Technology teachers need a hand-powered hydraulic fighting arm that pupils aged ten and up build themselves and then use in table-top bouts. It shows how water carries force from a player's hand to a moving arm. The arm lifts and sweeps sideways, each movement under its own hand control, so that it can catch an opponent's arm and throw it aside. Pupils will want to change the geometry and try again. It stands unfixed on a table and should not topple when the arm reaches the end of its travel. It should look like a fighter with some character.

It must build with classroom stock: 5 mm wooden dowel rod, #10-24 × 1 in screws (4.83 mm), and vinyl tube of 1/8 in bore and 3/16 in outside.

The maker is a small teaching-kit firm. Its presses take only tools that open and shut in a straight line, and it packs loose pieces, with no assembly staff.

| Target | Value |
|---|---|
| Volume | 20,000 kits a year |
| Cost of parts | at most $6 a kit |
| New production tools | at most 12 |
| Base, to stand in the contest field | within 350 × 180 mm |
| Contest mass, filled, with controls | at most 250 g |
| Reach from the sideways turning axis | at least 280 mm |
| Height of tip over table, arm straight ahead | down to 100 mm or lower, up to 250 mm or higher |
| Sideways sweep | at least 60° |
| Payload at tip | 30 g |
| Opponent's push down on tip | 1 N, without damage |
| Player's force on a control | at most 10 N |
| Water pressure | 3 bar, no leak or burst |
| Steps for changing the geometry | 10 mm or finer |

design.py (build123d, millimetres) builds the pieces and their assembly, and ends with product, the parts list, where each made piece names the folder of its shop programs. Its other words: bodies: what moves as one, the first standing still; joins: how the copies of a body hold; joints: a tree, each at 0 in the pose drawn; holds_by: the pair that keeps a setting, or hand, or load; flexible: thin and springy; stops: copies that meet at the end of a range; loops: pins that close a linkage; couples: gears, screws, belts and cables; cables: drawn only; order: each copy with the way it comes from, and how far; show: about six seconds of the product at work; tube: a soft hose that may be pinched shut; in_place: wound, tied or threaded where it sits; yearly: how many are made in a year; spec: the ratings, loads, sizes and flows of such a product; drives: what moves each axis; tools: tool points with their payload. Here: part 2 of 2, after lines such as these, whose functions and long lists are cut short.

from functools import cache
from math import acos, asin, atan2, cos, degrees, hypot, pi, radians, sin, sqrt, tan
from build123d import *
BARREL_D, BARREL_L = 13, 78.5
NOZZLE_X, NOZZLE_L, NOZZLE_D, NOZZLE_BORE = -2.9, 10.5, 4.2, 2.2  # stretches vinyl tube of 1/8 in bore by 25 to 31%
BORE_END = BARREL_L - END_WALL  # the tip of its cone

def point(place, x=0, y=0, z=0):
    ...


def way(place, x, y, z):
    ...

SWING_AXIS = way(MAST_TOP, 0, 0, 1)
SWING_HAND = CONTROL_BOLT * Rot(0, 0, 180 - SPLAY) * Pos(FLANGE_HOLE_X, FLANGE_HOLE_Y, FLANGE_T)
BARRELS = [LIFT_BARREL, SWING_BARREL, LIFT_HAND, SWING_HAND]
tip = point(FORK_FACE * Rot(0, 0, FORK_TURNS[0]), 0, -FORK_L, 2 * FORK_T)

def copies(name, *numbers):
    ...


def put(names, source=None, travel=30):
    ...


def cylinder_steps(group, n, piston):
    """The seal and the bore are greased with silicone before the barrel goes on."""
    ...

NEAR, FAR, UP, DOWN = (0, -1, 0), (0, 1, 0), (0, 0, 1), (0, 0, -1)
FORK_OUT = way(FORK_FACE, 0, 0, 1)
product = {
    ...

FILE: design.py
    # The builder fills each circuit under water, away from the dowels, before its tube and tube screws go on: with the working piston on its stop screw,
    # the hand piston's scale reads 0.75 ml on the lift and 0.5 on the swing; the order leaves the filling out
    "order": [
        cylinder_steps("lift cylinder", 1, "Working piston-1"),
        cylinder_steps("swing cylinder", 2, "Working piston-2"),
        cylinder_steps("lift hand cylinder", 3, "Hand piston-1"),
        cylinder_steps("swing hand cylinder", 4, "Hand piston-2"),
        {"group": "near rail", "steps": [put("Rail-1"), put("Block-1", FAR), put("Screw-1", FAR), put("Nut-7", NEAR)]},
        {"group": "far rail", "steps": [put("Rail-2"), put("Block-2", NEAR), put("Screw-2", NEAR), put("Nut-8", FAR)]},
        {"group": "floor", "steps": [put(["Floor back-1", "Floor flute-1"]), put("Floor face-1", UP)]},
        {"group": "boom", "steps": [
            put("Boom-1"), put("Block-5", SWING_AXIS), put("Screw-7", SWING_AXIS), put("Nut-4", -SWING_AXIS),
            put("Fork-2", FORK_OUT), put("Fork-1", FORK_OUT), put("Fork holder-1", FORK_OUT), put("Screw-8", FORK_OUT), put("Nut-5", -FORK_OUT),
            put(["Eye back-1", "Eye dome-1", "Pupil-1"], FORK_OUT)]},
        # Each dowel is pressed between flat platens until it is flush with the strip's outer face, so its length sets the width
        {"group": "mast", "steps": [put("Mast strip-2"), put(copies("Mast spacer", 1, 2), NEAR), put("@lift cylinder", NEAR), put("Mast strip-1", NEAR)]},
        {"group": "arm", "steps": [
            put("@far rail"), put(copies("Cross dowel", 1, 2, 3, 4), NEAR),
            put("Stop sleeve-2", NEAR, 100), put("@mast", NEAR, 100), put("Stop sleeve-1", NEAR, 100), put("@near rail", NEAR),
            put("@floor", DOWN), {"put": copies("Cable tie", 1, 2, 3, 4), "in_place": "tied"},
            put("Block-3", NEAR), put("Screw-3", NEAR), put("Nut-1", FAR, 12), put("Block-4", FAR), put("Screw-4", FAR), put("Nut-2", NEAR, 12),
            put("Boom sleeve-1", SWING_AXIS), put("@boom", SWING_AXIS), put("Screw-5", SWING_AXIS),
            put("Nut-9", SWING_AXIS), put("@swing cylinder", SWING_AXIS), put("Screw-6", SWING_AXIS), put("Nut-3", -SWING_AXIS)]},
        {"group": "controls", "steps": [
            put("@lift hand cylinder"), put("@swing hand cylinder", way(SWING_HAND, 1, 0, 0)),
            put("Screw-9", way(SWING_HAND, 0, 0, -1)), put("Nut-6", way(SWING_HAND, 0, 0, 1), 100)]},
        put("Mat-1"), put("@arm", UP), put("@controls", UP, 50),
    ],
    "show": [
        {"move": {"tilt": -8}, "seconds": 0.6},
        {"move": {"swing": -40}, "seconds": 1.1},
        {"move": {"tilt": 40}, "seconds": 1.4},
        {"move": {"swing": -70}, "seconds": 0.8},
        {"move": {"tilt": 15, "swing": -5}, "seconds": 1.4},
        {"move": {"tilt": 0, "swing": 0}, "seconds": 0.7},
    ],
    "spec": {
        "grams": 224,
        # The fork's 1 N is an opponent's push, which the arm must bear; what it lifts is the payload
        "loads": [{"on": "Fork-1", "newtons": 1, "way": DOWN, "at": tip}, *[{"joint": hand, "newtons": 10} for hand in ("lift hand", "swing hand")],
                  *[{"in": barrel, "bar": 3} for barrel in copies("Barrel", 1, 2, 3, 4)]],
        "flows": [{"of": "water", "bar": 1.3, "in": point(place, NOZZLE_X, 0, BARREL_L + NOZZLE_L - 1), "out": point(place, z=BORE_END - 2), "bore": 1} for place in BARRELS],
    },
}
